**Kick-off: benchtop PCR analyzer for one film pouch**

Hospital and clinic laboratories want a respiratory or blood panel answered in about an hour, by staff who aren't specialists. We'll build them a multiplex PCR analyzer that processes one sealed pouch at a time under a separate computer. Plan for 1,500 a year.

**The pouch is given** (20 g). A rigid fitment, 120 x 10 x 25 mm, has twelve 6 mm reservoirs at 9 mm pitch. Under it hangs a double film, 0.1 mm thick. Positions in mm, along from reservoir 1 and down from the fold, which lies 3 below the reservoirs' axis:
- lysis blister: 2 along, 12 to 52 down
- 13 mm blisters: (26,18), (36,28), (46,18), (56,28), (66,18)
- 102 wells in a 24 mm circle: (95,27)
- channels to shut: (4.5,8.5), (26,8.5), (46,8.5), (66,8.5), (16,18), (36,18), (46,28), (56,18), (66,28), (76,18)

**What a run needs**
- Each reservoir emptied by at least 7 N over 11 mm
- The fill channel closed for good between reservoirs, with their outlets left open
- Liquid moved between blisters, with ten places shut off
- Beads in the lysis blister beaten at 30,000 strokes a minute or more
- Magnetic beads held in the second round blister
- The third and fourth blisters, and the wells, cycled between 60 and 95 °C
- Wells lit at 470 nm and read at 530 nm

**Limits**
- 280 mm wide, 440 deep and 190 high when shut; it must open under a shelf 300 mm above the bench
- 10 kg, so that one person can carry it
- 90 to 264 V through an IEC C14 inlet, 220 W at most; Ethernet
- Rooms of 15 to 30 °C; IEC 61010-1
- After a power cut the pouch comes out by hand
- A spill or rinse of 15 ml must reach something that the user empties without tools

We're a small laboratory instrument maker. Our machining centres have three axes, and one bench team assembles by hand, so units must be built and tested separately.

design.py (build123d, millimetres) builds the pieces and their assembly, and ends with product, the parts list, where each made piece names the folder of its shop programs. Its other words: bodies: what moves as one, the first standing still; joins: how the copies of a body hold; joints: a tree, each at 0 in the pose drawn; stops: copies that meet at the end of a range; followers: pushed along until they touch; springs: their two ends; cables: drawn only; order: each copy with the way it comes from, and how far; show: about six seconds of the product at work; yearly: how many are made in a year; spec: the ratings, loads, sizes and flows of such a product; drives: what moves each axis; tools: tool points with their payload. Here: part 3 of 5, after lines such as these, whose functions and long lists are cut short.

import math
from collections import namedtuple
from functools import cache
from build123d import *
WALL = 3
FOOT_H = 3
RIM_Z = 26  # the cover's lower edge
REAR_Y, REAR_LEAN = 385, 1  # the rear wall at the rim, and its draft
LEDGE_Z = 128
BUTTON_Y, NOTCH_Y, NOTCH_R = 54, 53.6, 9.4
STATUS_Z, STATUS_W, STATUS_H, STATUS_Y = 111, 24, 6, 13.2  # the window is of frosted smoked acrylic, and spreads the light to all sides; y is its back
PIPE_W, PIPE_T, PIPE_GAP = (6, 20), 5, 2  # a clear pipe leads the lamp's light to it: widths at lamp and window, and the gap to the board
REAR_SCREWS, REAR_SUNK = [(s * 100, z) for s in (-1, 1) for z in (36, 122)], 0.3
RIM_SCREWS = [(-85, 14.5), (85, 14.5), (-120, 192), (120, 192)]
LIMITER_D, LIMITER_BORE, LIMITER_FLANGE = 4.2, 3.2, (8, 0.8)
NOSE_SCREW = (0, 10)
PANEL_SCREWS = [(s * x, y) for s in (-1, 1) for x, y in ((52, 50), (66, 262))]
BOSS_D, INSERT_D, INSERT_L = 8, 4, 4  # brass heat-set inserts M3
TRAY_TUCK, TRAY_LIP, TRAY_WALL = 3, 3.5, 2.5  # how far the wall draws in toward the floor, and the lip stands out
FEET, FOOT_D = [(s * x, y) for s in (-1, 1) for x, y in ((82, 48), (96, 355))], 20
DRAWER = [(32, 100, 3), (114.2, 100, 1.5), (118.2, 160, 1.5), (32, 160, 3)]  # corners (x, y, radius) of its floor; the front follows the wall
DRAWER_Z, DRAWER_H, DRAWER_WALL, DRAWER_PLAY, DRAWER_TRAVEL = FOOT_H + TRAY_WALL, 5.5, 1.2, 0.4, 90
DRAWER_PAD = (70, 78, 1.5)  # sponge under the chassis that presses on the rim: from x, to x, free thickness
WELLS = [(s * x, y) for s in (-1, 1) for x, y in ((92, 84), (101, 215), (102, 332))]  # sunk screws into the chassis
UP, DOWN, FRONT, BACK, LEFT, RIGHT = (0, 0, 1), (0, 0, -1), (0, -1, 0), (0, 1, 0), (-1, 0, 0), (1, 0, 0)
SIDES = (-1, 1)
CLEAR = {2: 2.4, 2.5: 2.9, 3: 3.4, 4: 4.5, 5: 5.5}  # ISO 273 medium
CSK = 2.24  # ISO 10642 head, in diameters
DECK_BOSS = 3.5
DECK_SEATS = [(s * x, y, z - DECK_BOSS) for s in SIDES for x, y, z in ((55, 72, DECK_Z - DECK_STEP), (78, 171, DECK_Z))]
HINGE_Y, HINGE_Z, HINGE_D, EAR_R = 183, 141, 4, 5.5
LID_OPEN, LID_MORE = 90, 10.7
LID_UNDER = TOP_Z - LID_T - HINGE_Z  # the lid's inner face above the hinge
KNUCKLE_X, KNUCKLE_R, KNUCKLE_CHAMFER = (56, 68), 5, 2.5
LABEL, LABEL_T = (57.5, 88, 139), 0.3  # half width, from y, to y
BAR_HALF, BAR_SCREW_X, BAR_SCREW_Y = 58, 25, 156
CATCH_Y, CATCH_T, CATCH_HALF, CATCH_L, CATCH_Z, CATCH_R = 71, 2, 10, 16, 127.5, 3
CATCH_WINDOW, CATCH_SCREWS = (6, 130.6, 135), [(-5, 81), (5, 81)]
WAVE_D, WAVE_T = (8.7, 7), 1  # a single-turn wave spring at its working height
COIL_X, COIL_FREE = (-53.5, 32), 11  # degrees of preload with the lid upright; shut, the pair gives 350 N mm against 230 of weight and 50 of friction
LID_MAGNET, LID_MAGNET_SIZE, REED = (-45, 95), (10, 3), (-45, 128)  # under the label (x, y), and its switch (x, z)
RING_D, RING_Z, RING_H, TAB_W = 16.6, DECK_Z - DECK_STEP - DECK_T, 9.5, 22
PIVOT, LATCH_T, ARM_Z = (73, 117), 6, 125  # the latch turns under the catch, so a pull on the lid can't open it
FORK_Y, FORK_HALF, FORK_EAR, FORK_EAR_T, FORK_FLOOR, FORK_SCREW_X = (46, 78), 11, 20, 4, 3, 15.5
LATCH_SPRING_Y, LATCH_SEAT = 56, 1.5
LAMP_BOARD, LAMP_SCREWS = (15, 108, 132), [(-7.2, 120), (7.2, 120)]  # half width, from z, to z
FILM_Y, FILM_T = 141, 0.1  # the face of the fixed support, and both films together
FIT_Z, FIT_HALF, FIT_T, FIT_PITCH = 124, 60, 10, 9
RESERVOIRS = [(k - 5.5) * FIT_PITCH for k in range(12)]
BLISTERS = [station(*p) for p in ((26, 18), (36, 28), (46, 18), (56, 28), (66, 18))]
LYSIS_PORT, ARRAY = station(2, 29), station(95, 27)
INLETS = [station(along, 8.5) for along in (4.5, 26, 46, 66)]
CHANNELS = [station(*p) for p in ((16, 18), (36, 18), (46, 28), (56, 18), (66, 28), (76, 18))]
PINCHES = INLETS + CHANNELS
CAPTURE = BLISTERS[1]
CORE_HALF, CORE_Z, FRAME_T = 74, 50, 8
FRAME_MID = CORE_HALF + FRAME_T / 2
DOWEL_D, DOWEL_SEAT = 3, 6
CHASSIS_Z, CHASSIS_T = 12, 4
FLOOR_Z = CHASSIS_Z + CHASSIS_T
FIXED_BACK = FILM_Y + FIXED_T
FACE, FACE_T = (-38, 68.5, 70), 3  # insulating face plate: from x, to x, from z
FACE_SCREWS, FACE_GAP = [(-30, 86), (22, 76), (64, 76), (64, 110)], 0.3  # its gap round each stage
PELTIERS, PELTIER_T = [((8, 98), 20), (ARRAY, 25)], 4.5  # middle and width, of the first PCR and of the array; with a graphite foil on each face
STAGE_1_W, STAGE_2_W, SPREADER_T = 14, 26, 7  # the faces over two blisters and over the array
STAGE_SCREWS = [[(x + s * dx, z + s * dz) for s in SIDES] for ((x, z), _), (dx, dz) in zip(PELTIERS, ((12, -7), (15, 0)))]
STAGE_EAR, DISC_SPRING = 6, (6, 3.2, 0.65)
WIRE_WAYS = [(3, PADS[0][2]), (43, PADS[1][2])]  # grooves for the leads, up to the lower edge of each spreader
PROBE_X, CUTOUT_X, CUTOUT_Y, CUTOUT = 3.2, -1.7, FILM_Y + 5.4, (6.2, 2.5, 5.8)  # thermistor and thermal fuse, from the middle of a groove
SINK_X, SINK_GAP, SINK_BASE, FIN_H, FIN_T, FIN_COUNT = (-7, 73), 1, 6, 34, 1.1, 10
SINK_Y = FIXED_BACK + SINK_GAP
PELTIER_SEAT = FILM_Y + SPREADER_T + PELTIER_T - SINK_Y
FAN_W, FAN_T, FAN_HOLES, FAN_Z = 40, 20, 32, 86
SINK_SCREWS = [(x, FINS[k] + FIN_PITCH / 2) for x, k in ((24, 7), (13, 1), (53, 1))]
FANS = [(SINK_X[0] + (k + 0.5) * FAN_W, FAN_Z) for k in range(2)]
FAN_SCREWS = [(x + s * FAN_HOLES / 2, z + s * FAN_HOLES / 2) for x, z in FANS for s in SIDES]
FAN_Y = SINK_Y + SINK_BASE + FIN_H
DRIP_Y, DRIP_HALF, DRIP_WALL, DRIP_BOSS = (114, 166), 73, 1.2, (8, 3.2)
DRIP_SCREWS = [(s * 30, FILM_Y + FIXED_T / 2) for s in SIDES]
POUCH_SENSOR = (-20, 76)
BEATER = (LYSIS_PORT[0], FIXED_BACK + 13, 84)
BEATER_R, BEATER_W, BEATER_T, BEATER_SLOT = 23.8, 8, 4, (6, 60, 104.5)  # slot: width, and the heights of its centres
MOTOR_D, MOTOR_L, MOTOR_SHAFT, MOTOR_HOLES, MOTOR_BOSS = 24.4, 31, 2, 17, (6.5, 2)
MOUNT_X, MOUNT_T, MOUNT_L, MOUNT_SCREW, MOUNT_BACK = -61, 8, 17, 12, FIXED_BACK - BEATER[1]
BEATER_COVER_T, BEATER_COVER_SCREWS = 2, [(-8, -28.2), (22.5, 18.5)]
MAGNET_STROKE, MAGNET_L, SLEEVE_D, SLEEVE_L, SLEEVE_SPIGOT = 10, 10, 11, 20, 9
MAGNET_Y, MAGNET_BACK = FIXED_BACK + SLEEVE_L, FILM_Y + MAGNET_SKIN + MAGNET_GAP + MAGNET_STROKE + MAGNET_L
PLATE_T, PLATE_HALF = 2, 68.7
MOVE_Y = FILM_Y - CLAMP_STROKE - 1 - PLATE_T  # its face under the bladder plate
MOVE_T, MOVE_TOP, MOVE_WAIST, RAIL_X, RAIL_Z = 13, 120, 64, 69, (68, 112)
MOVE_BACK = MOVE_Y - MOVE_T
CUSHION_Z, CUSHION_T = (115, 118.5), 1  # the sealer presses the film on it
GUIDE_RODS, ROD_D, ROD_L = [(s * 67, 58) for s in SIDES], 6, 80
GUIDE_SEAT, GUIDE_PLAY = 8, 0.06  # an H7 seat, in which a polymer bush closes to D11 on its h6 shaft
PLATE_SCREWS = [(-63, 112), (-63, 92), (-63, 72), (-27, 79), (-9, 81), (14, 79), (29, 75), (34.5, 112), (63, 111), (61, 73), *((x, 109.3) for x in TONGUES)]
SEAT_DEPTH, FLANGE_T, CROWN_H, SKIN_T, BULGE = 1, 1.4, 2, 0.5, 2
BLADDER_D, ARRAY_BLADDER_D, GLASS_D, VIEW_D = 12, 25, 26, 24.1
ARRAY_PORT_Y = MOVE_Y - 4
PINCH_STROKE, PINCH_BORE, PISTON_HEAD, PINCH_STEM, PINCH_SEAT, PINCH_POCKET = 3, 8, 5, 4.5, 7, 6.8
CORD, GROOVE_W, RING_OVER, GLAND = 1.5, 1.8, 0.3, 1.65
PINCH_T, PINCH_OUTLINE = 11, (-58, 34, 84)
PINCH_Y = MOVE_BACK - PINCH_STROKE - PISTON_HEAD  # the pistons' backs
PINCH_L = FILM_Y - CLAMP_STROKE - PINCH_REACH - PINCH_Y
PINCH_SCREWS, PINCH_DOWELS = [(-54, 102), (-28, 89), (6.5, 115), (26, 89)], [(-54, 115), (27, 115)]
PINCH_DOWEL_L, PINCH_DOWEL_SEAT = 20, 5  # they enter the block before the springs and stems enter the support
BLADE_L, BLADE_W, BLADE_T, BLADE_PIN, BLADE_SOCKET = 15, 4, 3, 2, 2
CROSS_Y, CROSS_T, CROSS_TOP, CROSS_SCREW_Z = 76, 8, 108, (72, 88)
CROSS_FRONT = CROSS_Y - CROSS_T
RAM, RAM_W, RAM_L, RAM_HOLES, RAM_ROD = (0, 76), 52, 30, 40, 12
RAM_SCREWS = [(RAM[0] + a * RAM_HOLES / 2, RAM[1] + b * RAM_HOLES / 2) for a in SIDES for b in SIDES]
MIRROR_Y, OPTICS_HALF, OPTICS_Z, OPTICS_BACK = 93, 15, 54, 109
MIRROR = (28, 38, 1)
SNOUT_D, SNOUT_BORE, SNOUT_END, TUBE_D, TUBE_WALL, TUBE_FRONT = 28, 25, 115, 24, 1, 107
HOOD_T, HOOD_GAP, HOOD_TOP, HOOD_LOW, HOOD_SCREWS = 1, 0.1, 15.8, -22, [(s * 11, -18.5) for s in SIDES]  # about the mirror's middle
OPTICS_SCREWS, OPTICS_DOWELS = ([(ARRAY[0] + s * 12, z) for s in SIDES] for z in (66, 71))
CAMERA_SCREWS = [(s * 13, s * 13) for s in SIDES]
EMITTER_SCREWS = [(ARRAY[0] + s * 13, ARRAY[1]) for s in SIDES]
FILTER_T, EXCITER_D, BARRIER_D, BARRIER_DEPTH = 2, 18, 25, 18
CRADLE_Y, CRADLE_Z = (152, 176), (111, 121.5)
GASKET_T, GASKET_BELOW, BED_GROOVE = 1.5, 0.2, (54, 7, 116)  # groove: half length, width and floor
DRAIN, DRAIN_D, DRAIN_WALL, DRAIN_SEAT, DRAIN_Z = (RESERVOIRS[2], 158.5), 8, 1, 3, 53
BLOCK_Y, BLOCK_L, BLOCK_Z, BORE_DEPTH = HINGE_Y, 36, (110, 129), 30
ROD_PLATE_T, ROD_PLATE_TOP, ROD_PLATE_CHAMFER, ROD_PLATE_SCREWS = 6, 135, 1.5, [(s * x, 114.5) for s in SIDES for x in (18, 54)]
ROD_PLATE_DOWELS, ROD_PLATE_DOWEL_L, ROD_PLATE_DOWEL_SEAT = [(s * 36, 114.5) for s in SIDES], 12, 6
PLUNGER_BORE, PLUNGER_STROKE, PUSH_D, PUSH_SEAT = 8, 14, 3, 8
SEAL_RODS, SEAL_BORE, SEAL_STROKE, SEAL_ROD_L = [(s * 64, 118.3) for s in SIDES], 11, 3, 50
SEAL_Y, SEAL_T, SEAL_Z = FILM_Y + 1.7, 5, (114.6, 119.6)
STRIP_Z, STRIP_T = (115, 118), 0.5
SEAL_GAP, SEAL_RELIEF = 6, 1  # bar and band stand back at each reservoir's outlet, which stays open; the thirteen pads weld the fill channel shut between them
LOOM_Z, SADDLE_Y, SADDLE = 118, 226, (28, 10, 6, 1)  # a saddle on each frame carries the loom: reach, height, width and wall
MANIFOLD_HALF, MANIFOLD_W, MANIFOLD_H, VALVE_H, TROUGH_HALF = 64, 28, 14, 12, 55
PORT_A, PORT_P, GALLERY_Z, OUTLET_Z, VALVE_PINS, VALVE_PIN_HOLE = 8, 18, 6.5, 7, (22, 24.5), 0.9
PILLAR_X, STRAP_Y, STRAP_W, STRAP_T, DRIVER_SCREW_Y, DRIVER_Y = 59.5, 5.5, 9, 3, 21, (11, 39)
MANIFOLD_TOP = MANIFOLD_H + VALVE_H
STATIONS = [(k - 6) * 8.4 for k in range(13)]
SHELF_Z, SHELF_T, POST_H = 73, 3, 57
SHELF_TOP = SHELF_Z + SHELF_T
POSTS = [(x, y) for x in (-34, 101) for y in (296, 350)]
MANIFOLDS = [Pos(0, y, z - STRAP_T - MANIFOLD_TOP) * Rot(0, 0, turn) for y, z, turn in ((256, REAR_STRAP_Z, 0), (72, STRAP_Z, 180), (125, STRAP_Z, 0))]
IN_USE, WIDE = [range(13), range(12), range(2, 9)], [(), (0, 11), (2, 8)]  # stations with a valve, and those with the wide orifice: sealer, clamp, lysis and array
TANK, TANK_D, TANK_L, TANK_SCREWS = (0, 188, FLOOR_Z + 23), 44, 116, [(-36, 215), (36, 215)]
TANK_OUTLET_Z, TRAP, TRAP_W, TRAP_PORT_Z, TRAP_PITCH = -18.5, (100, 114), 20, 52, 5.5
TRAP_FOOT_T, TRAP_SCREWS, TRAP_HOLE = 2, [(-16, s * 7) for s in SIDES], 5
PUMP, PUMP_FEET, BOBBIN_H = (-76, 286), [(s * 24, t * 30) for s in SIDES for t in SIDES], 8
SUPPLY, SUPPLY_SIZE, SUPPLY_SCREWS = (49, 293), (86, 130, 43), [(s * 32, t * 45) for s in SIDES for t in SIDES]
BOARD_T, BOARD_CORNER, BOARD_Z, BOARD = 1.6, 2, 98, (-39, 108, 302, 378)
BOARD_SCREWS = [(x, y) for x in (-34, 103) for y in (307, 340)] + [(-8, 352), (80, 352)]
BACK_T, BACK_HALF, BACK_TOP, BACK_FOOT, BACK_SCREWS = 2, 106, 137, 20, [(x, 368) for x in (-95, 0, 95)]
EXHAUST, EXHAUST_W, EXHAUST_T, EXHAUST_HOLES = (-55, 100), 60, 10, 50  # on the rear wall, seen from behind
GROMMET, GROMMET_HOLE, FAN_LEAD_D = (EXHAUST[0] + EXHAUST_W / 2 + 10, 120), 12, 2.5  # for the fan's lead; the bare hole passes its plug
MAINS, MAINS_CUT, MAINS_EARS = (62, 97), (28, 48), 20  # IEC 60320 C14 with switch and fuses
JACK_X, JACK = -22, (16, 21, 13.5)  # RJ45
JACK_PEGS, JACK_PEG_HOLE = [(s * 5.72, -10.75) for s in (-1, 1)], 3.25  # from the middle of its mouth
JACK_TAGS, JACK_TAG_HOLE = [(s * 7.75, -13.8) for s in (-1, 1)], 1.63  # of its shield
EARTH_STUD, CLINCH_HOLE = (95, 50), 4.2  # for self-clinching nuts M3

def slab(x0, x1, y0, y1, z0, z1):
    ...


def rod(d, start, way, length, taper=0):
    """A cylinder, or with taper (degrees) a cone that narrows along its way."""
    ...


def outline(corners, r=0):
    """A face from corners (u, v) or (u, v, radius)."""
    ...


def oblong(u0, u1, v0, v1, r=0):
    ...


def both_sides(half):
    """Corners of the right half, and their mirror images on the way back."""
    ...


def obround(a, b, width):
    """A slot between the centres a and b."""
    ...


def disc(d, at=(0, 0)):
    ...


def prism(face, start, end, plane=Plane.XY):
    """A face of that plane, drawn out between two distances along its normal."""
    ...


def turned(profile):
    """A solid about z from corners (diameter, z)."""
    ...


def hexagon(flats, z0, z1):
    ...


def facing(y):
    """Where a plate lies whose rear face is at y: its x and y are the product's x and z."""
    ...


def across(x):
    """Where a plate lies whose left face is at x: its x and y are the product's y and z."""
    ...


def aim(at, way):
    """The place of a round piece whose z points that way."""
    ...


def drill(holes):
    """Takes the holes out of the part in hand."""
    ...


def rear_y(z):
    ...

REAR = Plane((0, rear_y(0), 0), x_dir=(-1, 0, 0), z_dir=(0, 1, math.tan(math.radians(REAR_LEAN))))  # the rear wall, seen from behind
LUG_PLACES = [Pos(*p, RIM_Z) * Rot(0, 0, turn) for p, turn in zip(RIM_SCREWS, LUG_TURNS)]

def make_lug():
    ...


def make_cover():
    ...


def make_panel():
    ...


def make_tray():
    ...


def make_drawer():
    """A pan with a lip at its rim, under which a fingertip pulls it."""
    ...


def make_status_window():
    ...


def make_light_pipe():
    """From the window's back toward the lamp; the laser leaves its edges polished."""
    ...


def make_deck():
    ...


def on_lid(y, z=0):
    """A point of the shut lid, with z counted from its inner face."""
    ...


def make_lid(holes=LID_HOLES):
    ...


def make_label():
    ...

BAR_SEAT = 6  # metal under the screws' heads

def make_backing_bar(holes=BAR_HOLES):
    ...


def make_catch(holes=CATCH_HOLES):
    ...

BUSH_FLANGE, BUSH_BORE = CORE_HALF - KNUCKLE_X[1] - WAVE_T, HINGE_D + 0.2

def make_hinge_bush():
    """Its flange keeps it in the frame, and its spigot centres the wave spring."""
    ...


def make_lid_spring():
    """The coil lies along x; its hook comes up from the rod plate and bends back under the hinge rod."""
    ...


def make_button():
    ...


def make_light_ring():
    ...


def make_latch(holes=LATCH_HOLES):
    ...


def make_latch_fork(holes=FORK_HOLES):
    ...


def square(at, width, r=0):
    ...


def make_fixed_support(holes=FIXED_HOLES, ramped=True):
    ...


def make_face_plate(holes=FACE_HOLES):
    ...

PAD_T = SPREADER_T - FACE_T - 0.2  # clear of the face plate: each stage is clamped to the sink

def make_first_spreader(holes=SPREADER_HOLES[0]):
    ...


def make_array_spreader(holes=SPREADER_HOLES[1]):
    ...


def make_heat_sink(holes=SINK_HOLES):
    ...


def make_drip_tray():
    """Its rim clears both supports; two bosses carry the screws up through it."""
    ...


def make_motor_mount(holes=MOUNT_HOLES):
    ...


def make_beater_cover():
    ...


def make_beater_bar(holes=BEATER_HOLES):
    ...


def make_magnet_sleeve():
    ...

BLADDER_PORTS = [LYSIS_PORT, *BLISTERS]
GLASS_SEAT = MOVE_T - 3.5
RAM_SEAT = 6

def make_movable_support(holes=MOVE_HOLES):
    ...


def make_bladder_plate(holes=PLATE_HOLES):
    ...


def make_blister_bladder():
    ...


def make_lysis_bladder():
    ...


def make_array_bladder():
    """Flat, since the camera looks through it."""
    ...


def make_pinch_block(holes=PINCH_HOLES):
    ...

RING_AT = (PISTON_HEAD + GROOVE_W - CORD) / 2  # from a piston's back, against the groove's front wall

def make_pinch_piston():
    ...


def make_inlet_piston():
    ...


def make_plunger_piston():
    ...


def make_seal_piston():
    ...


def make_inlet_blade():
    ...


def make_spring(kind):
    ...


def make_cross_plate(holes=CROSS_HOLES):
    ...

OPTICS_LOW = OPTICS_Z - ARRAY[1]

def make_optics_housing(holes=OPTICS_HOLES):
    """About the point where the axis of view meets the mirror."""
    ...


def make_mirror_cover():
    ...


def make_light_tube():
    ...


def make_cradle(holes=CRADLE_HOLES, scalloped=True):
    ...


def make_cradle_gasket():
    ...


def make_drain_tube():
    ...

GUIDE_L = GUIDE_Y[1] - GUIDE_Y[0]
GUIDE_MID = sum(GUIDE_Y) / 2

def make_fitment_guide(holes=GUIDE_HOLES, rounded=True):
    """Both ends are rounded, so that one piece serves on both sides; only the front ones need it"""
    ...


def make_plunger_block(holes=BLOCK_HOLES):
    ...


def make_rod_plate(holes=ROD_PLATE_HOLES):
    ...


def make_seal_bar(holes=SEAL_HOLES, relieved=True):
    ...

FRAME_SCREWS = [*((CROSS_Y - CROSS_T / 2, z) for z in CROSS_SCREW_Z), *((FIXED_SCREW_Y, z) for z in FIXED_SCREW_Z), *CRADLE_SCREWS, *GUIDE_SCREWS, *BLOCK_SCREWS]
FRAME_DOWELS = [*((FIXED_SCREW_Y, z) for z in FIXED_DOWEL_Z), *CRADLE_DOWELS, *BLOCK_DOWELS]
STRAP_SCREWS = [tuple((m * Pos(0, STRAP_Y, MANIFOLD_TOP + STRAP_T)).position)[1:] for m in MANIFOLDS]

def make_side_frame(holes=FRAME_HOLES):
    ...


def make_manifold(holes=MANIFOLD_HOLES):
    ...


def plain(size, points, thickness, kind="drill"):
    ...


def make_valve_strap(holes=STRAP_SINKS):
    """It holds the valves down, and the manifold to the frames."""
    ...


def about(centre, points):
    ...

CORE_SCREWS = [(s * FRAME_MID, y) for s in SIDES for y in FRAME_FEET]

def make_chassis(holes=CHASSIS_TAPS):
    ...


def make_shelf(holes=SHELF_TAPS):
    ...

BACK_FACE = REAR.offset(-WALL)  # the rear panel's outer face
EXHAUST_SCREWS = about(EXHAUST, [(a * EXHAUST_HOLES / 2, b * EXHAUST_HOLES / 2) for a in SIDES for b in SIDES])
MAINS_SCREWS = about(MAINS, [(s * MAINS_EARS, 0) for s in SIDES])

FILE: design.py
BACK_NUTS = REAR_SCREWS + EXHAUST_SCREWS + MAINS_SCREWS


def back_windows():
    jack = oblong(-JACK_X - JACK[0] / 2 - 0.5, -JACK_X + JACK[0] / 2 + 0.5, BOARD_Z + BOARD_T - 0.5, BOARD_Z + BOARD_T + JACK[2] + 0.5, 0.5)
    mains = oblong(-MAINS_CUT[0] / 2, MAINS_CUT[0] / 2, -MAINS_CUT[1] / 2, MAINS_CUT[1] / 2, 1).moved(Pos(*MAINS))
    return [jack, mains, disc(EXHAUST_W - 4, EXHAUST), disc(GROMMET_HOLE, GROMMET), disc(4, EARTH_STUD), *(disc(CLINCH_HOLE, p) for p in BACK_NUTS)]


def make_rear_panel():
    def side(inset):
        y = lambda z: rear_y(z) - (WALL + inset) / math.cos(math.radians(REAR_LEAN))
        return [(y(FLOOR_Z) + inset - BACK_FOOT, FLOOR_Z + inset), (y(FLOOR_Z + inset), FLOOR_Z + inset, 2 * BACK_T - inset), (y(BACK_TOP), BACK_TOP)]
    with BuildPart() as panel:
        add(prism(outline(side(0) + side(BACK_T)[::-1]), -BACK_HALF, BACK_HALF, Plane.YZ))
        add([prism(w, 1, -BACK_T - 1, BACK_FACE) for w in back_windows()], mode=Mode.SUBTRACT)
        drill(plain(3, BACK_SCREWS, FLOOR_Z + BACK_T))
    return panel.part


def bare_board(shape, holes):
    with BuildPart() as board:
        extrude(shape, BOARD_T)
        add([rod(d, (*p, 0), UP, BOARD_T) for d, p in holes], mode=Mode.SUBTRACT)
    return board.part


def make_controller_board():
    mouth = (JACK_X, BOARD[3])
    return bare_board(oblong(*BOARD, BOARD_CORNER), [*((3.2, p) for p in BOARD_SCREWS), *((JACK_PEG_HOLE, p) for p in about(mouth, JACK_PEGS)),
                                                     *((JACK_TAG_HOLE, p) for p in about(mouth, JACK_TAGS))])


def make_valve_board():
    return bare_board(oblong(-MANIFOLD_HALF, MANIFOLD_HALF, *DRIVER_Y, BOARD_CORNER),
                      [*((3.2, (s * PILLAR_X, DRIVER_SCREW_Y)) for s in SIDES), *((VALVE_PIN_HOLE, (x, y)) for x in STATIONS for y in VALVE_PINS)])


def make_lamp_board():
    return bare_board(oblong(-LAMP_BOARD[0], *LAMP_BOARD, BOARD_CORNER), [(2.7, p) for p in LAMP_SCREWS])


# ---------------------------------------------------------------- bought parts, to their outer sizes
def bought(*solids, less=()):
    with BuildPart() as part:
        add(list(solids))
        if less:
            add(list(less), mode=Mode.SUBTRACT)
    return part.part


def post(d, z0, z1, at=(0, 0)):
    return rod(d, (*at, z0), UP, z1 - z0)


def brick(w, d, z0, z1, r=0):
    return prism(oblong(-w / 2, w / 2, -d / 2, d / 2, r), z0, z1)


@cache
def make_screw(standard, d, length):
    key = {2: 1.5, 2.5: 2, 3: 2.5, 4: 3, 5: 4}[d]
    if standard == "ISO4762":
        return bought(post(d, -length, 0), post({2: 3.8, 2.5: 4.5, 3: 5.5, 4: 7, 5: 8.5}[d], 0, d), less=[hexagon(key, 0.45 * d, d)])
    if standard == "ISO7380":
        return bought(turned([(0, -length), (d, -length), (d, 0), (1.9 * d, 0), (1.9 * d, 0.1 * d), (1.5 * d, 0.38 * d), (0.9 * d, 0.55 * d), (0, 0.55 * d)]), less=[hexagon(0.6 * d, 0.2 * d, d)])
    if standard == "ISO10642":
        return bought(turned([(0, -length), (d, -length), (d, (d - CSK * d) / 2), (CSK * d, 0), (0, 0)]), less=[hexagon(0.6 * d, -0.4 * d, 0)])
    return bought(post(d, -length, 0), less=[hexagon(d / 2, -d / 2, 0)])  # ISO4026


def make_dowel(d, length):
    return bought(turned([(0, 0), (d - 0.6, 0), (d, 0.3), (d, length - 0.3), (d - 0.6, length), (0, length)]))


def make_tube(outer, inner, length):
    return bought(post(outer, 0, length), less=[post(inner, 0, length)])


def ring_bore(bore):
    return round(bore + RING_OVER - 2 * CORD, 1)


def make_o_ring(bore):
    return bought(Solid.make_torus((ring_bore(bore) + CORD) / 2, CORD / 2))


def make_insert():
    return bought(post(INSERT_D, -INSERT_L, 0), less=[post(3, -INSERT_L, 0)])


def make_limiter():
    """From the insert's face, through the tray."""
    d, thick = LIMITER_FLANGE
    return bought(post(LIMITER_D, 0, TRAY_WALL), post(d, TRAY_WALL, TRAY_WALL + thick), less=[post(LIMITER_BORE, 0, TRAY_WALL + thick)])


def make_drawer_pad():
    x0, x1, thick = DRAWER_PAD
    return bought(slab(x0, x1, DRAWER[0][1] - 3, DRAWER[3][1] + 3, -thick, 0))


def make_grommet():
    """From the panel's outer face."""
    lips = [(GROMMET_HOLE + wider, z) for wider, z in ((0, -BACK_T - 1.5), (2, -BACK_T - 0.5), (2, -BACK_T), (0, -BACK_T), (0, 0), (3, 0), (3, 0.7), (1, 1.5))]
    return bought(turned([(FAN_LEAD_D, lips[0][1]), *lips, (FAN_LEAD_D, lips[-1][1])]))


def make_foot():
    return bought(turned([(0, 0), (FOOT_D, 0), (FOOT_D - 3.2, -FOOT_H), (0, -FOOT_H)]))


BARB_L, STALK_L, FEED_L = 8, PINCH_T + 0.5, 14


def make_barb(stalk=0):
    """M3, for hose of 1.5 bore."""
    nipple = turned([(0, stalk), (1.8, stalk), (1.8, stalk + 5.5), (2.4, stalk + 5.5), (1.7, stalk + BARB_L), (0, stalk + BARB_L)])
    return bought(post(3, -3, 0), post(4.4, 0, stalk + 0.5), hexagon(4.5, stalk, stalk + 2.5), nipple, less=[post(1.2, -3, stalk + BARB_L)])


BRANCH_Z = 4.5


def make_branch(*ways):
    """An M3 elbow or tee with a barb for each way."""
    barbs = [aim((0, 0, BRANCH_Z), way) * turned([(0, 0), (1.8, 0), (1.8, 5.5), (2.4, 5.5), (1.7, BARB_L), (0, BARB_L)]) for way in ways]
    return bought(post(3, -3, 0), post(5, 0, BRANCH_Z + 2), *barbs, less=[post(1.2, -3, BRANCH_Z + 0.7), *(rod(1.1, (0, 0, BRANCH_Z), way, BARB_L) for way in ways)])


def make_feed_barb():
    return bought(post(8, -6, 0), hexagon(11, 0, 4), post(3.6, 4, FEED_L), less=[post(2.5, -6, FEED_L)])


def make_relief_valve():
    return bought(post(8, -6, 0), hexagon(11, 0, 6), post(10, 6, 22), less=[post(2.5, -6, 2), post(3, 19, 22)])


def make_pressure_sensor():
    return bought(post(8, -6, 0), hexagon(11, 0, 5), post(11, 5, 24), less=[post(2.5, -6, 0)])


def make_regulator():
    """Along z from its outlet; the bonnet points along y."""
    return bought(post(8, -6, 0), hexagon(11, 0, 20), slab(-8, 8, -6, 8, 20, 36), rod(15, (0, 8, 28), BACK, 22), rod(6, (0, 30, 28), BACK, 8), rod(3.6, (8, 0, 28), RIGHT, 8), less=[post(2.5, -6, 0)])


def make_valve():
    """Lying on its manifold: two sealed nipples below, two pins above, and the exhaust at its front."""
    return bought(slab(-4, 4, 1, 13, 0, VALVE_H), slab(-3.9, 3.9, 13, 27, 0, VALVE_H), *(post(2, -3, 0, (0, y)) for y in (PORT_A, PORT_P)),
                  *(post(0.64, VALVE_H, VALVE_H + 3, (0, y)) for y in VALVE_PINS), less=[*(post(1, -3, 0, (0, y)) for y in (PORT_A, PORT_P)), rod(1.2, (0, 1, 6), BACK, 2)])


def make_blank():
    return bought(slab(-4, 4, 1, 20, 0, 3), slab(-4, 4, 1, 10, 0, VALVE_H), *(post(2, -3, 0, (0, y)) for y in (PORT_A, PORT_P)))


def make_ram_body():
    holes = [post(CLEAR[4], 0, RAM_L, (x - RAM[0], z - RAM[1])) for x, z in RAM_SCREWS]
    return bought(brick(RAM_W, RAM_W, 0, RAM_L, 6), rod(4.5, (-RAM_W / 2, 0, RAM_L - 7), LEFT, BARB_L), less=[*holes, post(RAM_ROD + 0.1, 0, RAM_L - 8)])


RAM_ROD_L = MOVE_BACK - CROSS_FRONT + RAM_L - 8


def make_ram_rod():
    return bought(post(RAM_ROD, 0, RAM_ROD_L), less=[post(5, 0, 12)])


PIN_CYLINDER_L = 26


def make_pin_cylinder():
    return bought(post(8, 0, 8), hexagon(10, -4, 0), post(10, -PIN_CYLINDER_L, -4), post(2.4, -PIN_CYLINDER_L - 6, -PIN_CYLINDER_L), less=[post(3.06, -12, 8)])


def make_pin_rod():
    return bought(post(3, -12, MAGNET_Y - MAGNET_BACK + 4))


def make_pot_magnet():
    return bought(post(6, 0, MAGNET_L), less=[post(3, 0, 4)])


def make_motor():
    tabs = [slab(-1.5, 1.5, s * 8 - 0.25, s * 8 + 0.25, -MOTOR_L - 4, -MOTOR_L) for s in SIDES]
    return bought(post(MOTOR_D, -MOTOR_L, 0), post(MOTOR_BOSS[0], -MOTOR_L - MOTOR_BOSS[1], MOTOR_BOSS[1]), *tabs,
                  less=[post(MOTOR_SHAFT + 0.04, -MOTOR_L + 2, 2), *(post(3, -5, 0, (0, s * MOTOR_HOLES / 2)) for s in SIDES)])


def make_motor_shaft():
    return bought(post(MOTOR_SHAFT, -MOTOR_L + 2, BEATER[0] - MOUNT_X + BEATER_T / 2 + 0.5))


def make_fan(width, holes, thick):
    blades = [prism(outline([(0, -0.6), (width / 2 - 1, -width / 9), (width / 2 - 1, width / 9), (0, 0.6)]), 3, thick - 3).rotate(Axis.Z, k * 360 / 7) for k in range(7)]
    frame = brick(width, width, 0, thick, 4).cut(post(width - 3, 0, thick), *(post(CLEAR[3], 0, thick, (a * holes / 2, b * holes / 2)) for a in SIDES for b in SIDES))
    return bought(frame, post(0.42 * width, 0.5, thick - 0.5), *blades)


GUARD_T = 1.6


def make_fan_guard():
    rings = [post(d + GUARD_T, 0, GUARD_T) - post(d - GUARD_T, 0, GUARD_T) for d in (16, 29, 42, 55)]
    eyes = [(a * EXHAUST_HOLES / 2, b * EXHAUST_HOLES / 2) for a in SIDES for b in SIDES]
    spokes = [prism(obround((x * 0.23, y * 0.23), (x, y), GUARD_T), 0, GUARD_T) for x, y in eyes]
    return bought(*rings, *spokes, *(post(7, 0, GUARD_T, p) for p in eyes), less=[post(CLEAR[3], 0, GUARD_T, p) for p in eyes])


def make_mains_inlet():
    w, h = MAINS_CUT
    well = prism(outline([(-12, -21), (12, -21), (12, -10), (7, -5), (-7, -5), (-12, -10)], 1), -14, 3)
    pins = [slab(x - 1, x + 1, y - 2, y + 2, -14, -1) for x, y in ((-7, -15), (7, -15), (0, -11))]
    flange = prism(outline(both_sides([(16, -29, 2), (16, -9, 2), (25, -4, 3), (25, 4, 3), (16, 9, 2), (16, 29, 2)])), 0, 3)
    body = flange.fuse(brick(w - 0.4, h - 0.4, -30, 0, 1), slab(-10, 10, 10, 23, 3, 4.5), prism(outline([(12, 4.5), (21, 4.5), (21, 7)]), -8, 8, Plane.YZ))
    drawer = slab(-12, 12, -2, 7, 2.2, 3) - slab(-11.2, 11.2, -1.2, 6.2, 2, 4)
    return bought(body.cut(well, drawer, *(post(CLEAR[3], 0, 3, (s * MAINS_EARS, 0)) for s in SIDES)), *pins)


def make_jack():
    w, d, h = JACK
    pegs = [rod(JACK_PEG_HOLE - 0.15, (*p, 0), DOWN, 3) for p in JACK_PEGS]
    return bought(slab(-w / 2, w / 2, -d, 0, 0, h), *pegs, less=[slab(-6, 6, -14, 0, 2, 9), slab(-3, 3, -14, 0, 9, 11.5)])


def make_supply():
    w, d, h = SUPPLY_SIZE
    vents = [slab(-w / 2 + 10, w / 2 - 10, y - 1.5, y + 1.5, h - 1, h) for y in range(-49, 50, 7)]
    terminals = [slab(-20, 20, s * d / 2 - 9, s * d / 2 + 9, 22, h) for s in SIDES]
    return bought(brick(w, d, 0, h), less=[*vents, *terminals, *(post(3, 0, 5, p) for p in SUPPLY_SCREWS)])


def make_compressor():
    """On its foot plate, with the motor to the rear and the outlet to the front."""
    return bought(brick(58, 72, 0, 2, 4), slab(-17, 17, -46, -12, 2, 34), slab(-19, 19, -48, -10, 34, 44), rod(36, (0, -12, 20), BACK, 60),
                  rod(3.6, (9, -48, 39), FRONT, 8), rod(10, (-9, -48, 39), FRONT, 10), less=[post(CLEAR[3], 0, 2, p) for p in PUMP_FEET])


def make_bobbin():
    return bought(post(10, 0, BOBBIN_H), post(3, -5, 0), less=[post(3, BOBBIN_H - 5, BOBBIN_H)])


def make_tank():
    """Along x, on two feet, with a port for the filter, and its outlet at the floor."""
    low, half = FLOOR_Z - TANK[2], TANK_L / 2
    shell = turned([(0, -half), (TANK_D - 8, -half), (TANK_D, 4 - half), (TANK_D, half - 4), (TANK_D - 8, half), (0, half)]).rotate(Axis.Y, 90)
    feet = [s for x, y in TANK_SCREWS for s in (slab(x - 7, x + 7, -12, y - TANK[1] + 6, low, low + 3), slab(x - 7, x + 7, -12, 12, low, -15))]
    return bought(shell, *feet, rod(6, (half - 10, 0, TANK_OUTLET_Z), RIGHT, 10), rod(3.6, (half, 0, TANK_OUTLET_Z), RIGHT, BARB_L),
                  less=[rod(5, (-half, 0, -6), RIGHT, 6), *(post(CLEAR[4], low, low + 3, (x, y - TANK[1])) for x, y in TANK_SCREWS)])


def make_air_filter():
    return bought(post(5, -5, 0), hexagon(10, 0, 4), post(16, 4, 28), post(3.6, 28, 36))


TRAP_PORTS = [(1, 1), (0, -1), (-1, 1), (0, 1)]  # place and side of the inlet, and of the outlets to the front manifold, the regulator and the rear manifold

def make_water_trap():
    """On its bracket, with the bowl's drain reaching down into the chassis."""
    half, t = TRAP_W / 2, TRAP_FOOT_T
    bowl = turned([(0, 0.5 - CHASSIS_T), (4, 0.5 - CHASSIS_T), (4, 4), (9, 4), (9, 8), (TRAP_W - 2, 12), (TRAP_W - 2, TRAP_PORT_Z - 7), (0, TRAP_PORT_Z - 7)])
    bracket = [slab(-half - t, -half, -half, half, 0, TRAP_PORT_Z - 2), slab(-half - 11, -half, -half - 2, half + 2, 0, t)]
    barbs = [rod(3.6, (k * TRAP_PITCH, side * half, TRAP_PORT_Z), (0, side, 0), BARB_L) for k, side in TRAP_PORTS]
    return bought(brick(TRAP_W, TRAP_W, TRAP_PORT_Z - 7, TRAP_PORT_Z + 7, 2), bowl, *bracket, *barbs, less=[post(CLEAR[3], 0, t, p) for p in TRAP_SCREWS])


def make_pillar(d, length):
    """A hexagon standoff, male below and female above."""
    return bought(hexagon({3: 5.5, 4: 7}[d], 0, length), post(d, -5, 0), less=[post(d, length - 8, length)])


def make_camera():
    return bought(brick(32, 32, -2, 0, 2), brick(20, 20, -12, -2), post(14, 0, 15), less=[post(9, 14.5, 15), *(post(CLEAR[2], -2, 0, p) for p in CAMERA_SCREWS)])


def make_emitter():
    return bought(prism(obround((-13, 0), (13, 0), 9), 0, 2), post(19, 0, 9), post(14, -5, 0), less=[post(CLEAR[3], 0, 2, (s * 13, 0)) for s in SIDES])


REED_OUT = 17


def make_lid_switch():
    """A threaded barrel with its lock nut."""
    return bought(post(5, -CROSS_T, REED_OUT), hexagon(8, 0, 2.7))


def make_peltier(k):
    return bought(prism(square(*PELTIERS[k]), 0, PELTIER_T))


def make_pouch_sensor():
    return bought(post(5, -9.5, 0), hexagon(8, 0, 3), post(5, 3, 16))


STRIP_TAIL = (70, STRIP_Z[0] + 0.9)


def make_seal_strip():
    """It dips into each relief of the bar, where it is plated and stays cold; its leads leave by a cold tail at the right."""
    (x, z), half = STRIP_TAIL, FIT_HALF - 4.5
    dips = [slab(at - SEAL_GAP / 2 - STRIP_T, at + SEAL_GAP / 2 + STRIP_T, *STRIP_Z, -SEAL_RELIEF, 0) for at in RESERVOIRS]
    return bought(slab(-half, half, *STRIP_Z, 0, STRIP_T), slab(half, x, z - 0.9, z + 0.9, 0, STRIP_T), *dips,
                  less=[slab(at - SEAL_GAP / 2, at + SEAL_GAP / 2, *STRIP_Z, STRIP_T - SEAL_RELIEF, STRIP_T) for at in RESERVOIRS])


def make_saddle():
    """Along z from its adhesive foot."""
    reach, height, width, wall = SADDLE
    return bought(brick(height, height, 0, wall), brick(height, width, 0, reach), less=[brick(height - 2 * wall, width, wall, reach - wall)])


LUG_T, LUG_L, LOCK_T = 0.8, 16, 0.5


def make_ring_terminal():
    return bought(post(8, 0, LUG_T), slab(-2, 2, 0, 8, 0, LUG_T), rod(4.4, (0, 7, 2.2), BACK, LUG_L - 7), less=[post(4.3, 0, LUG_T)])


def make_clinch_nut():
    return bought(post(CLINCH_HOLE, -0.9, 0), post(6.3, 0, 1.5), less=[post(3, -0.9, 1.5)])


def make_nut():
    return bought(hexagon(7, 0, 3.2), less=[post(4, 0, 3.2)])


# ---------------------------------------------------------------- where things lie
LID = Pos(0, HINGE_Y, HINGE_Z) * Rot(-LID_OPEN, 0, 0)
PINCH_BACK = MOVE_BACK - PINCH_T
BLOCK_BACK = BLOCK_Y + BLOCK_L
PISTON_Y = BLOCK_Y + BORE_DEPTH
MOTOR = Pos(MOUNT_X, *BEATER[1:]) * Plane.YZ.location
OPTICS = Pos(ARRAY[0], MIRROR_Y, ARRAY[1])
PROBE_Y = FILM_Y + SPREADER_T - PAD_T / 2
PUMP_Z = FLOOR_Z + BOBBIN_H
LAMP_Y = FORK_Y[0] - 0.5
FRAME_OUT = CORE_HALF + FRAME_T
EARTH = BACK_FACE.location * Pos(*EARTH_STUD) * Rot(0, 180, 0)
VALVE_PLACES = {(m, k): place * Pos(x, 0, MANIFOLD_H) for m, place in enumerate(MANIFOLDS) for k, x in enumerate(STATIONS)}
VALVES = [(m, k) for m, k in VALVE_PLACES if k in IN_USE[m]]
BLANKS = [key for key in VALVE_PLACES if key not in VALVES]
FAST, SLOW = ([(m, k) for m, k in VALVES if (k in WIDE[m]) == wide] for wide in (True, False))
OUTLET = aim((0, 0, OUTLET_Z - MANIFOLD_H), FRONT)
PLUNGER_ROD_L = ROD_PLATE_T + PLUNGER_STROKE + PUSH_SEAT
SINK_BACK = SINK_Y + SINK_BASE


def at_y(points, y, way):
    """Places at points (x, z) of the upright plane at y."""
    return [aim((x, y, z), way) for x, z in points]


def at_z(points, z, way=UP):
    return [aim((x, y, z), way) for x, y in points]


def end_port(k, side):
    """A manifold's gallery port, on the product's left (-1) or right (1)."""
    middle = (MANIFOLDS[k] * Pos(0, PORT_P, GALLERY_Z)).position
    return Plane(middle + Vector(side * MANIFOLD_HALF, 0, 0), x_dir=(0, side, 0), z_dir=(side, 0, 0)).location


def each(places, part):
    return [place * part for place in places]


if __name__ == "__main__":
    cap, button_head, sunk, grub = ((lambda d, length, s=s: make_screw(s, d, length)) for s in ("ISO4762", "ISO7380", "ISO10642", "ISO4026"))
    assembly = Compound(children=[
        # housing
        Location() * make_tray(),  # Base tray-1
        Location() * make_cover(),  # Cover-1
        Location() * make_panel(),  # Nose panel-1
        facing(STATUS_Y) * Pos(0, STATUS_Z) * make_status_window(),  # Status window-1
        Pos(0, STATUS_Y, STATUS_Z - PIPE_T / 2) * make_light_pipe(),  # Light pipe-1
        Pos(0, 0, DRAWER_Z) * make_drawer(),  # Spill drawer-1
        Pos(0, 0, CHASSIS_Z) * make_drawer_pad(),  # Drawer pad-1
        *each(at_z(FEET, FOOT_H), make_foot()),  # Foot
        *each(LUG_PLACES, make_lug()),  # Screw lug
        *each(at_z([*RIM_SCREWS, NOSE_SCREW], RIM_Z, DOWN) + at_z(PANEL_SCREWS, LEDGE_Z, DOWN), make_insert()),  # Insert
        *each(at_z([*RIM_SCREWS, NOSE_SCREW], RIM_Z, DOWN), make_limiter()),  # Rim sleeve
        *each(at_z([*RIM_SCREWS, NOSE_SCREW], RIM_Z - TRAY_WALL - LIMITER_FLANGE[1], DOWN), button_head(3, 8)),  # Rim screw
        *each(at_z(PANEL_SCREWS, LEDGE_Z - WALL, DOWN), button_head(3, 8)),  # Panel screw
        *each([REAR.location * Pos(*p, -REAR_SUNK) for p in REAR_SCREWS], sunk(3, 8)),  # Rear screw
        *each(at_z(WELLS, CHASSIS_Z - TRAY_WALL, DOWN), button_head(4, 8)),  # Tray screw
        # deck, lid and latch
        Location() * make_deck(),  # Deck-1
        *each([Pos(x, y, z + DECK_BOSS) for x, y, z in DECK_SEATS], sunk(3, 10)),  # Deck screw
        Pos(0, BUTTON_Y, RING_Z) * make_light_ring(),  # Light ring-1
        Pos(0, BUTTON_Y, ARM_Z) * make_button(),  # Button-1
        LID * make_lid(),  # Lid-1
        LID * Pos(LID_MAGNET[0], *on_lid(LID_MAGNET[1], LABEL_T)) * bought(post(LID_MAGNET_SIZE[0], 0, LID_MAGNET_SIZE[1])),  # Lid magnet-1
        LID * Pos(0, 0, LID_UNDER) * make_label(),  # Lid label-1
        LID * Pos(0, 0, LID_UNDER) * make_backing_bar(),  # Backing bar-1
        *each([LID * aim((s * BAR_SCREW_X, *on_lid(BAR_SCREW_Y, -BAR_SEAT)), DOWN) for s in SIDES], cap(3, 10)),  # Bar screw
        LID * Pos(0, *on_lid(CATCH_Y)) * make_catch(),  # Catch-1
        *each([LID * aim((x, *on_lid(y, -CATCH_T)), DOWN) for x, y in CATCH_SCREWS], sunk(2.5, 6)),  # Catch screw
        aim((-FRAME_OUT, HINGE_Y, HINGE_Z), RIGHT) * make_dowel(HINGE_D, 2 * FRAME_OUT),  # Hinge rod-1
        LID * aim((sum(KNUCKLE_X) / 2, 0, -KNUCKLE_R), DOWN) * grub(3, 3),  # Hinge set screw-1
        *each([aim((s * (CORE_HALF - BUSH_FLANGE), HINGE_Y, HINGE_Z), (s, 0, 0)) for s in SIDES], make_hinge_bush()),  # Hinge bush
        *each([aim((s * KNUCKLE_X[1], HINGE_Y, HINGE_Z), (s, 0, 0)) for s in SIDES], make_tube(*WAVE_D, WAVE_T + 0.2)),  # Wave washer
        *each([Pos(x, HINGE_Y, HINGE_Z) for x in COIL_X], make_lid_spring()),  # Lid spring
        Pos(0, 0, CROSS_TOP) * make_latch_fork(),  # Latch fork-1
        *each(at_z([(s * FORK_SCREW_X, CROSS_Y - CROSS_T / 2) for s in SIDES], CROSS_TOP + FORK_EAR_T), cap(3, 10)),  # Fork screw
        across(-LATCH_T / 2) * Pos(*PIVOT) * make_latch(),  # Latch-1
        aim((-FORK_HALF + 1, *PIVOT), RIGHT) * make_dowel(PUSH_D, 2 * FORK_HALF - 2),  # Latch pin-1
        Pos(0, LATCH_SPRING_Y, CROSS_TOP + FORK_FLOOR - LATCH_SEAT) * make_spring("latch"),  # Latch spring-1
        facing(LAMP_Y) * make_lamp_board(),  # Lamp board-1
        *each(at_y(LAMP_SCREWS, FORK_Y[0], FRONT), make_tube(6, 2.7, 0.5)),  # Lamp board washer
        *each(at_y(LAMP_SCREWS, LAMP_Y - BOARD_T, FRONT), cap(2.5, 6)),  # Lamp board screw
        # frames and fixed support
        *each([across(-FRAME_OUT), across(CORE_HALF)], make_side_frame()),  # Side frame
        *each([aim((s * FRAME_OUT, *p), (s, 0, 0)) for s in SIDES for p in FRAME_SCREWS], cap(3, 14)),  # Frame screw
        *each([aim((s * FRAME_OUT, *p), (-s, 0, 0)) for s in SIDES for p in FRAME_DOWELS], make_dowel(DOWEL_D, FRAME_T + DOWEL_SEAT)),  # Frame dowel
        *each([Plane((s * FRAME_OUT, SADDLE_Y, LOOM_Z), x_dir=UP, z_dir=(s, 0, 0)).location for s in SIDES], make_saddle()),  # Wire saddle
        facing(FIXED_BACK) * make_fixed_support(),  # Fixed support-1
        facing(FILM_Y + FACE_T) * make_face_plate(),  # Face plate-1
        *each(at_y(FACE_SCREWS, FILM_Y, FRONT), sunk(3, 8)),  # Face screw
        facing(FILM_Y + SPREADER_T) * make_first_spreader(),  # First spreader-1
        facing(FILM_Y + SPREADER_T) * make_array_spreader(),  # Array spreader-1
        *each([aim((x + PROBE_X, PROBE_Y, z - 2), UP) for x, z in WIRE_WAYS], bought(post(1.5, 0, 6.5))),  # Thermistor
        *each([Pos(x + CUTOUT_X, CUTOUT_Y, z) for x, z in WIRE_WAYS], bought(brick(*CUTOUT[:2], -CUTOUT[2], 0))),  # Thermal fuse
        facing(SINK_Y + PELTIER_SEAT) * make_peltier(0),  # First Peltier-1
        facing(SINK_Y + PELTIER_SEAT) * make_peltier(1),  # Array Peltier-1
        Pos(0, SINK_Y, 0) * make_heat_sink(),  # Heat sink-1
        *each(at_y(sum(STAGE_SCREWS, []), SINK_BACK, BACK), make_tube(*DISC_SPRING)),  # Disc spring
        *each(at_y(sum(STAGE_SCREWS, []), SINK_BACK + DISC_SPRING[2], BACK), cap(3, 14)),  # Stage screw
        *each(at_y(SINK_SCREWS, FIXED_BACK, BACK), make_tube(7, 3.2, SINK_GAP)),  # Sink washer
        *each(at_y(SINK_SCREWS, FILM_Y + FACE_T, FRONT), sunk(3, 12)),  # Sink screw
        *each([facing(FAN_Y + FAN_T) * Pos(*p) for p in FANS], make_fan(FAN_W - 0.2, FAN_HOLES, FAN_T)),  # Stage fan
        *each(at_y(FAN_SCREWS, FAN_Y + FAN_T, BACK), cap(3, 60)),  # Stage fan screw
        Location() * make_drip_tray(),  # Drip tray-1
        *each(at_z(DRIP_SCREWS, CORE_Z - DRIP_BOSS[1], DOWN), sunk(3, 8)),  # Drip tray screw
        aim((POUCH_SENSOR[0], FIXED_BACK, POUCH_SENSOR[1]), BACK) * make_pouch_sensor(),  # Pouch sensor-1
        # bead beater and magnet
        MOTOR * make_motor_mount(),  # Motor mount-1
        *each(at_y([(MOUNT_X + MOUNT_T / 2, BEATER[2] + s * MOUNT_SCREW) for s in SIDES], FILM_Y, FRONT), sunk(3, 16)),  # Mount screw
        MOTOR * make_motor(),  # Beater motor-1
        MOTOR * make_motor_shaft(),  # Beater shaft-1
        *each([MOTOR * Pos(0, s * MOTOR_HOLES / 2, MOUNT_T) for s in SIDES], sunk(3, 12)),  # Motor screw
        across(BEATER[0] - BEATER_T / 2) * Pos(*BEATER[1:]) * Rot(0, 0, 180) * make_beater_bar(),  # Beater bar-1
        aim((BEATER[0], BEATER[1] - MOTOR_SHAFT / 2 - 3, BEATER[2]), FRONT) * grub(2, 3),  # Beater set screw-1
        MOTOR * Pos(0, 0, MOUNT_L) * make_beater_cover(),  # Beater cover-1
        *each([MOTOR * Pos(*p, MOUNT_L + BEATER_COVER_T) for p in BEATER_COVER_SCREWS], cap(2.5, 6)),  # Beater cover screw
        facing(FIXED_BACK) * Pos(*CAPTURE) * make_magnet_sleeve(),  # Magnet sleeve-1
        facing(MAGNET_Y) * Pos(*CAPTURE) * make_pin_cylinder(),  # Magnet cylinder-1
        facing(MAGNET_Y) * Pos(*CAPTURE) * make_pin_rod(),  # Magnet rod-1
        facing(MAGNET_BACK) * Pos(*CAPTURE) * make_pot_magnet(),  # Magnet-1
        # movable support
        facing(MOVE_Y) * make_movable_support(),  # Movable support-1
        *each(at_y(GUIDE_RODS, MOVE_Y, FRONT), make_tube(GUIDE_SEAT + 0.04, ROD_D + GUIDE_PLAY, 12)),  # Guide bush
        *each(at_y(GUIDE_RODS, CROSS_FRONT, BACK), make_dowel(ROD_D, ROD_L)),  # Guide rod
        facing(MOVE_Y + PLATE_T) * make_bladder_plate(),  # Bladder plate-1
        facing(MOVE_Y + PLATE_T + CUSHION_T) * bought(slab(-FIT_HALF, FIT_HALF, *CUSHION_Z, 0, CUSHION_T)),  # Seal cushion-1
        *each(at_y(PLATE_SCREWS, MOVE_Y + PLATE_T, BACK), sunk(2.5, 8)),  # Plate screw
        facing(MOVE_Y - SEAT_DEPTH) * Pos(*LYSIS_PORT) * make_lysis_bladder(),  # Lysis bladder-1
        *each([facing(MOVE_Y - SEAT_DEPTH) * Pos(*p) for p in BLISTERS], make_blister_bladder()),  # Blister bladder
        facing(MOVE_Y - SEAT_DEPTH) * Pos(*ARRAY) * make_array_bladder(),  # Array bladder-1
        aim((ARRAY[0], MOVE_Y - GLASS_SEAT, ARRAY[1]), BACK) * bought(post(GLASS_D, 0, 3)),  # Array window-1
        aim((ARRAY[0], TUBE_FRONT, ARRAY[1]), BACK) * make_light_tube(),  # Light tube-1
        facing(MOVE_BACK) * make_pinch_block(),  # Pinch block-1
        *each(at_y(PINCH_SCREWS, PINCH_BACK, FRONT), cap(3, 16)),  # Pinch block screw
        *each(at_y(PINCH_DOWELS, MOVE_BACK + PINCH_DOWEL_SEAT, FRONT), make_dowel(3, PINCH_DOWEL_L)),  # Pinch dowel
        *each(at_y(INLETS, PINCH_Y, BACK), make_inlet_piston()),  # Inlet piston
        *each([facing(PINCH_Y + PINCH_L - BLADE_T) * Pos(*p) * Rot(180, 0, 0) for p in INLETS], make_inlet_blade()),  # Inlet blade
        *each(at_y(CHANNELS, PINCH_Y, BACK), make_pinch_piston()),  # Pinch piston
        *each(at_y(PINCHES, PINCH_Y + RING_AT, BACK), make_o_ring(PINCH_BORE)),  # Pinch O-ring
        *each(at_y(PINCHES, PINCH_Y + PISTON_HEAD, BACK), make_spring("pinch")),  # Pinch spring
        *each(at_y(PINCHES, PINCH_BACK, FRONT), make_barb()),  # Support barb
        Pos(ARRAY[0], ARRAY_PORT_Y, MOVE_WAIST) * Rot(180, 0, 0) * make_branch(LEFT),  # Array elbow-1
        *each(at_y(BLADDER_PORTS, MOVE_BACK, FRONT), make_barb(STALK_L)),  # Bladder fitting
        # cross plate, clamp cylinder and optics
        facing(CROSS_Y) * make_cross_plate(),  # Cross plate-1
        facing(CROSS_FRONT) * Pos(*RAM) * make_ram_body(),  # Clamp cylinder-1
        facing(MOVE_BACK) * Pos(*RAM) * make_ram_rod(),  # Clamp rod-1
        *each(at_y(RAM_SCREWS, CROSS_FRONT - RAM_L, FRONT), button_head(4, 40)),  # Cylinder screw
        aim((RAM[0], MOVE_Y - RAM_SEAT, RAM[1]), BACK) * cap(5, 16),  # Clamp rod screw-1
        OPTICS * make_optics_housing(),  # Optics housing-1
        *each(at_y(OPTICS_SCREWS, CROSS_FRONT, FRONT), cap(3, 12)),  # Optics screw
        *each(at_y(OPTICS_DOWELS, CROSS_Y - DOWEL_SEAT, BACK), make_dowel(DOWEL_D, 2 * DOWEL_SEAT)),  # Optics dowel
        OPTICS * Rot(45, 0, 0) * bought(brick(*MIRROR[:2], 0, MIRROR[2])),  # Dichroic mirror-1
        OPTICS * Pos(-HOOD_GAP, 0, 0) * make_mirror_cover(),  # Mirror cover-1
        *each([OPTICS * aim((OPTICS_HALF + HOOD_T, *p), RIGHT) for p in HOOD_SCREWS], button_head(2.5, 5)),  # Mirror cover screw
        OPTICS * Pos(0, 0, OPTICS_LOW + BARRIER_DEPTH - FILTER_T) * bought(post(BARRIER_D, 0, FILTER_T)),  # Emission filter-1
        OPTICS * Pos(0, 0, OPTICS_LOW) * make_camera(),  # Camera-1
        *each([OPTICS * aim((*p, OPTICS_LOW - 2), DOWN) for p in CAMERA_SCREWS], cap(2, 6)),  # Camera screw
        facing(CROSS_Y) * Pos(*ARRAY) * bought(post(EXCITER_D, 0, FILTER_T)),  # Excitation filter-1
        facing(CROSS_FRONT) * Pos(*ARRAY) * make_emitter(),  # Blue LED-1
        *each(at_y(EMITTER_SCREWS, CROSS_FRONT - 2, FRONT), cap(3, 8)),  # LED screw
        aim((REED[0], CROSS_Y, REED[1]), BACK) * make_lid_switch(),  # Lid switch-1
        # cradle, plungers and sealer
        Pos(0, CRADLE_Y[0], CRADLE_Z[0]) * make_cradle(),  # Cradle-1
        *each([facing(CRADLE_Y[0]), facing(CRADLE_Y[1] + GASKET_T)], make_cradle_gasket()),  # Cradle gasket
        Pos(*DRAIN, DRAIN_Z) * make_drain_tube(),  # Drain tube-1
        *each([Pos(0, GUIDE_MID) * Rot(0, 0, turn) * facing(GUIDE_L / 2) for turn in (180, 0)], make_fitment_guide()),  # Fitment guide
        facing(BLOCK_BACK) * make_plunger_block(),  # Plunger block-1
        facing(BLOCK_Y) * make_rod_plate(),  # Rod plate-1
        *each(at_y(ROD_PLATE_SCREWS, BLOCK_Y - ROD_PLATE_T + 3.2, FRONT), cap(3, 10)),  # Rod plate screw
        *each(at_y(ROD_PLATE_DOWELS, BLOCK_Y + ROD_PLATE_DOWEL_SEAT, FRONT), make_dowel(3, ROD_PLATE_DOWEL_L)),  # Rod plate dowel
        *each(at_y([(x, FIT_Z) for x in RESERVOIRS], PISTON_Y, FRONT), make_plunger_piston()),  # Plunger piston
        *each(at_y([(x, FIT_Z) for x in RESERVOIRS], BLOCK_Y - ROD_PLATE_T, BACK), make_dowel(PUSH_D, PLUNGER_ROD_L)),  # Plunger rod
        *each(at_y([(x, FIT_Z) for x in RESERVOIRS], PISTON_Y - RING_AT, BACK), make_o_ring(PLUNGER_BORE)),  # Plunger O-ring
        *each(at_y([(x, FIT_Z) for x in RESERVOIRS], BLOCK_Y, BACK), make_spring("plunger")),  # Plunger spring
        *each(at_y(SEAL_RODS, PISTON_Y, FRONT), make_seal_piston()),  # Seal piston
        *each(at_y(SEAL_RODS, PISTON_Y - RING_AT, BACK), make_o_ring(SEAL_BORE)),  # Seal O-ring
        *each(at_y(SEAL_RODS, SEAL_Y, BACK), make_dowel(PUSH_D, SEAL_ROD_L)),  # Seal rod
        *each(at_y(SEAL_RODS, BLOCK_Y, BACK), make_spring("seal")),  # Seal spring
        facing(SEAL_Y + SEAL_T) * make_seal_bar(),  # Seal bar-1
        facing(SEAL_Y) * make_seal_strip(),  # Seal heater-1
        *each(at_y([(x, FIT_Z) for x in RESERVOIRS], BLOCK_BACK, BACK), make_barb()),  # Block barb
        Pos(SEAL_RODS[0][0], BLOCK_BACK, SEAL_RODS[0][1]) * Rot(-90, 0, 0) * make_branch(RIGHT),  # Seal elbow-1
        Pos(SEAL_RODS[1][0], BLOCK_BACK, SEAL_RODS[1][1]) * Rot(-90, 0, 0) * make_branch(LEFT, BACK),  # Seal tee-1
        # air
        *each(MANIFOLDS, make_manifold()),  # Manifold
        *each([VALVE_PLACES[key] for key in VALVES], make_valve()),  # Valve
        *each([VALVE_PLACES[key] for key in BLANKS], make_blank()),  # Valve blank
        *each([VALVE_PLACES[key] * OUTLET for key in SLOW], make_barb()),  # Outlet barb
        *each([VALVE_PLACES[key] * OUTLET for key in FAST], make_barb()),  # Wide outlet barb
        *each([m * Pos(0, STRAP_Y, MANIFOLD_TOP) for m in MANIFOLDS], make_valve_strap()),  # Valve strap
        *each([m * Pos(s * PILLAR_X, STRAP_Y, MANIFOLD_TOP + STRAP_T) for m in MANIFOLDS for s in SIDES], sunk(3, 10)),  # Manifold screw
        *each([aim((s * FRAME_MID, y, z - STRAP_T), DOWN) for y, z in STRAP_SCREWS for s in SIDES], cap(3, 8)),  # Strap screw
        *each([m * Pos(0, 0, MANIFOLD_TOP) for m in MANIFOLDS], make_valve_board()),  # Valve board
        *each([m * Pos(s * PILLAR_X, DRIVER_SCREW_Y, MANIFOLD_TOP + BOARD_T) for m in MANIFOLDS for s in SIDES], button_head(3, 6)),  # Valve board screw
        *each([end_port(0, 1), end_port(1, 1)], make_feed_barb()),  # Feed barb
        end_port(0, -1) * make_relief_valve(),  # Relief valve-1
        *each([end_port(1, -1), end_port(2, -1)], make_pressure_sensor()),  # Pressure sensor
        end_port(2, 1) * make_regulator(),  # Regulator-1
        Pos(*TANK) * make_tank(),  # Air tank-1
        *each(at_z(TANK_SCREWS, FLOOR_Z + 3), button_head(4, 8)),  # Tank screw
        aim((-TANK_L / 2, TANK[1], TANK[2] - 6), LEFT) * make_air_filter(),  # Air filter-1
        Pos(*TRAP, FLOOR_Z) * make_water_trap(),  # Water trap-1
        *each(at_z(about(TRAP, TRAP_SCREWS), FLOOR_Z + TRAP_FOOT_T), button_head(3, 6)),  # Trap screw
        Pos(*PUMP, PUMP_Z) * make_compressor(),  # Compressor-1
        *each(at_z(about(PUMP, PUMP_FEET), FLOOR_Z), make_bobbin()),  # Rubber mount
        *each(at_z(about(PUMP, PUMP_FEET), PUMP_Z + 2), cap(3, 6)),  # Compressor screw
        # chassis, power and control
        Pos(0, 0, CHASSIS_Z) * make_chassis(),  # Chassis-1
        *each(at_z(CORE_SCREWS, CHASSIS_Z, DOWN), cap(4, 10)),  # Core screw
        Pos(*SUPPLY, FLOOR_Z) * make_supply(),  # Power supply-1
        *each(at_z(about(SUPPLY, SUPPLY_SCREWS), CHASSIS_Z, DOWN), cap(3, 8)),  # Supply screw
        *each(at_z(POSTS, FLOOR_Z), make_pillar(4, POST_H)),  # Shelf pillar
        Pos(0, 0, SHELF_Z) * make_shelf(),  # Shelf-1
        *each(at_z(POSTS, SHELF_TOP), button_head(4, 8)),  # Shelf screw
        *each(at_z(BOARD_SCREWS, SHELF_TOP), make_pillar(3, BOARD_Z - SHELF_TOP)),  # Board pillar
        Pos(0, 0, BOARD_Z) * make_controller_board(),  # Controller board-1
        *each(at_z(BOARD_SCREWS, BOARD_Z + BOARD_T), button_head(3, 6)),  # Board screw

        Pos(JACK_X, BOARD[3], BOARD_Z + BOARD_T) * make_jack(),  # Ethernet jack-1
        Location() * make_rear_panel(),  # Rear panel-1
        *each(at_z(BACK_SCREWS, FLOOR_Z + BACK_T), button_head(3, 6)),  # Rear panel screw
        *each([BACK_FACE.location * aim((*p, -BACK_T), DOWN) for p in BACK_NUTS], make_clinch_nut()),  # Clinch nut
        EARTH * bought(post(4, 0, 10)),  # Earth stud-1
        EARTH * Pos(0, 0, BACK_T) * make_ring_terminal(),  # Earth terminal-1
        EARTH * Pos(0, 0, BACK_T + LUG_T) * make_tube(8, 4.3, LOCK_T),  # Earth lock washer-1
        EARTH * Pos(0, 0, BACK_T + LUG_T + LOCK_T) * make_nut(),  # Earth nut-1
        BACK_FACE.location * Pos(*EXHAUST) * make_fan(EXHAUST_W, EXHAUST_HOLES, EXHAUST_T),  # Exhaust fan-1
        BACK_FACE.location * Pos(*EXHAUST, EXHAUST_T) * make_fan_guard(),  # Fan guard-1
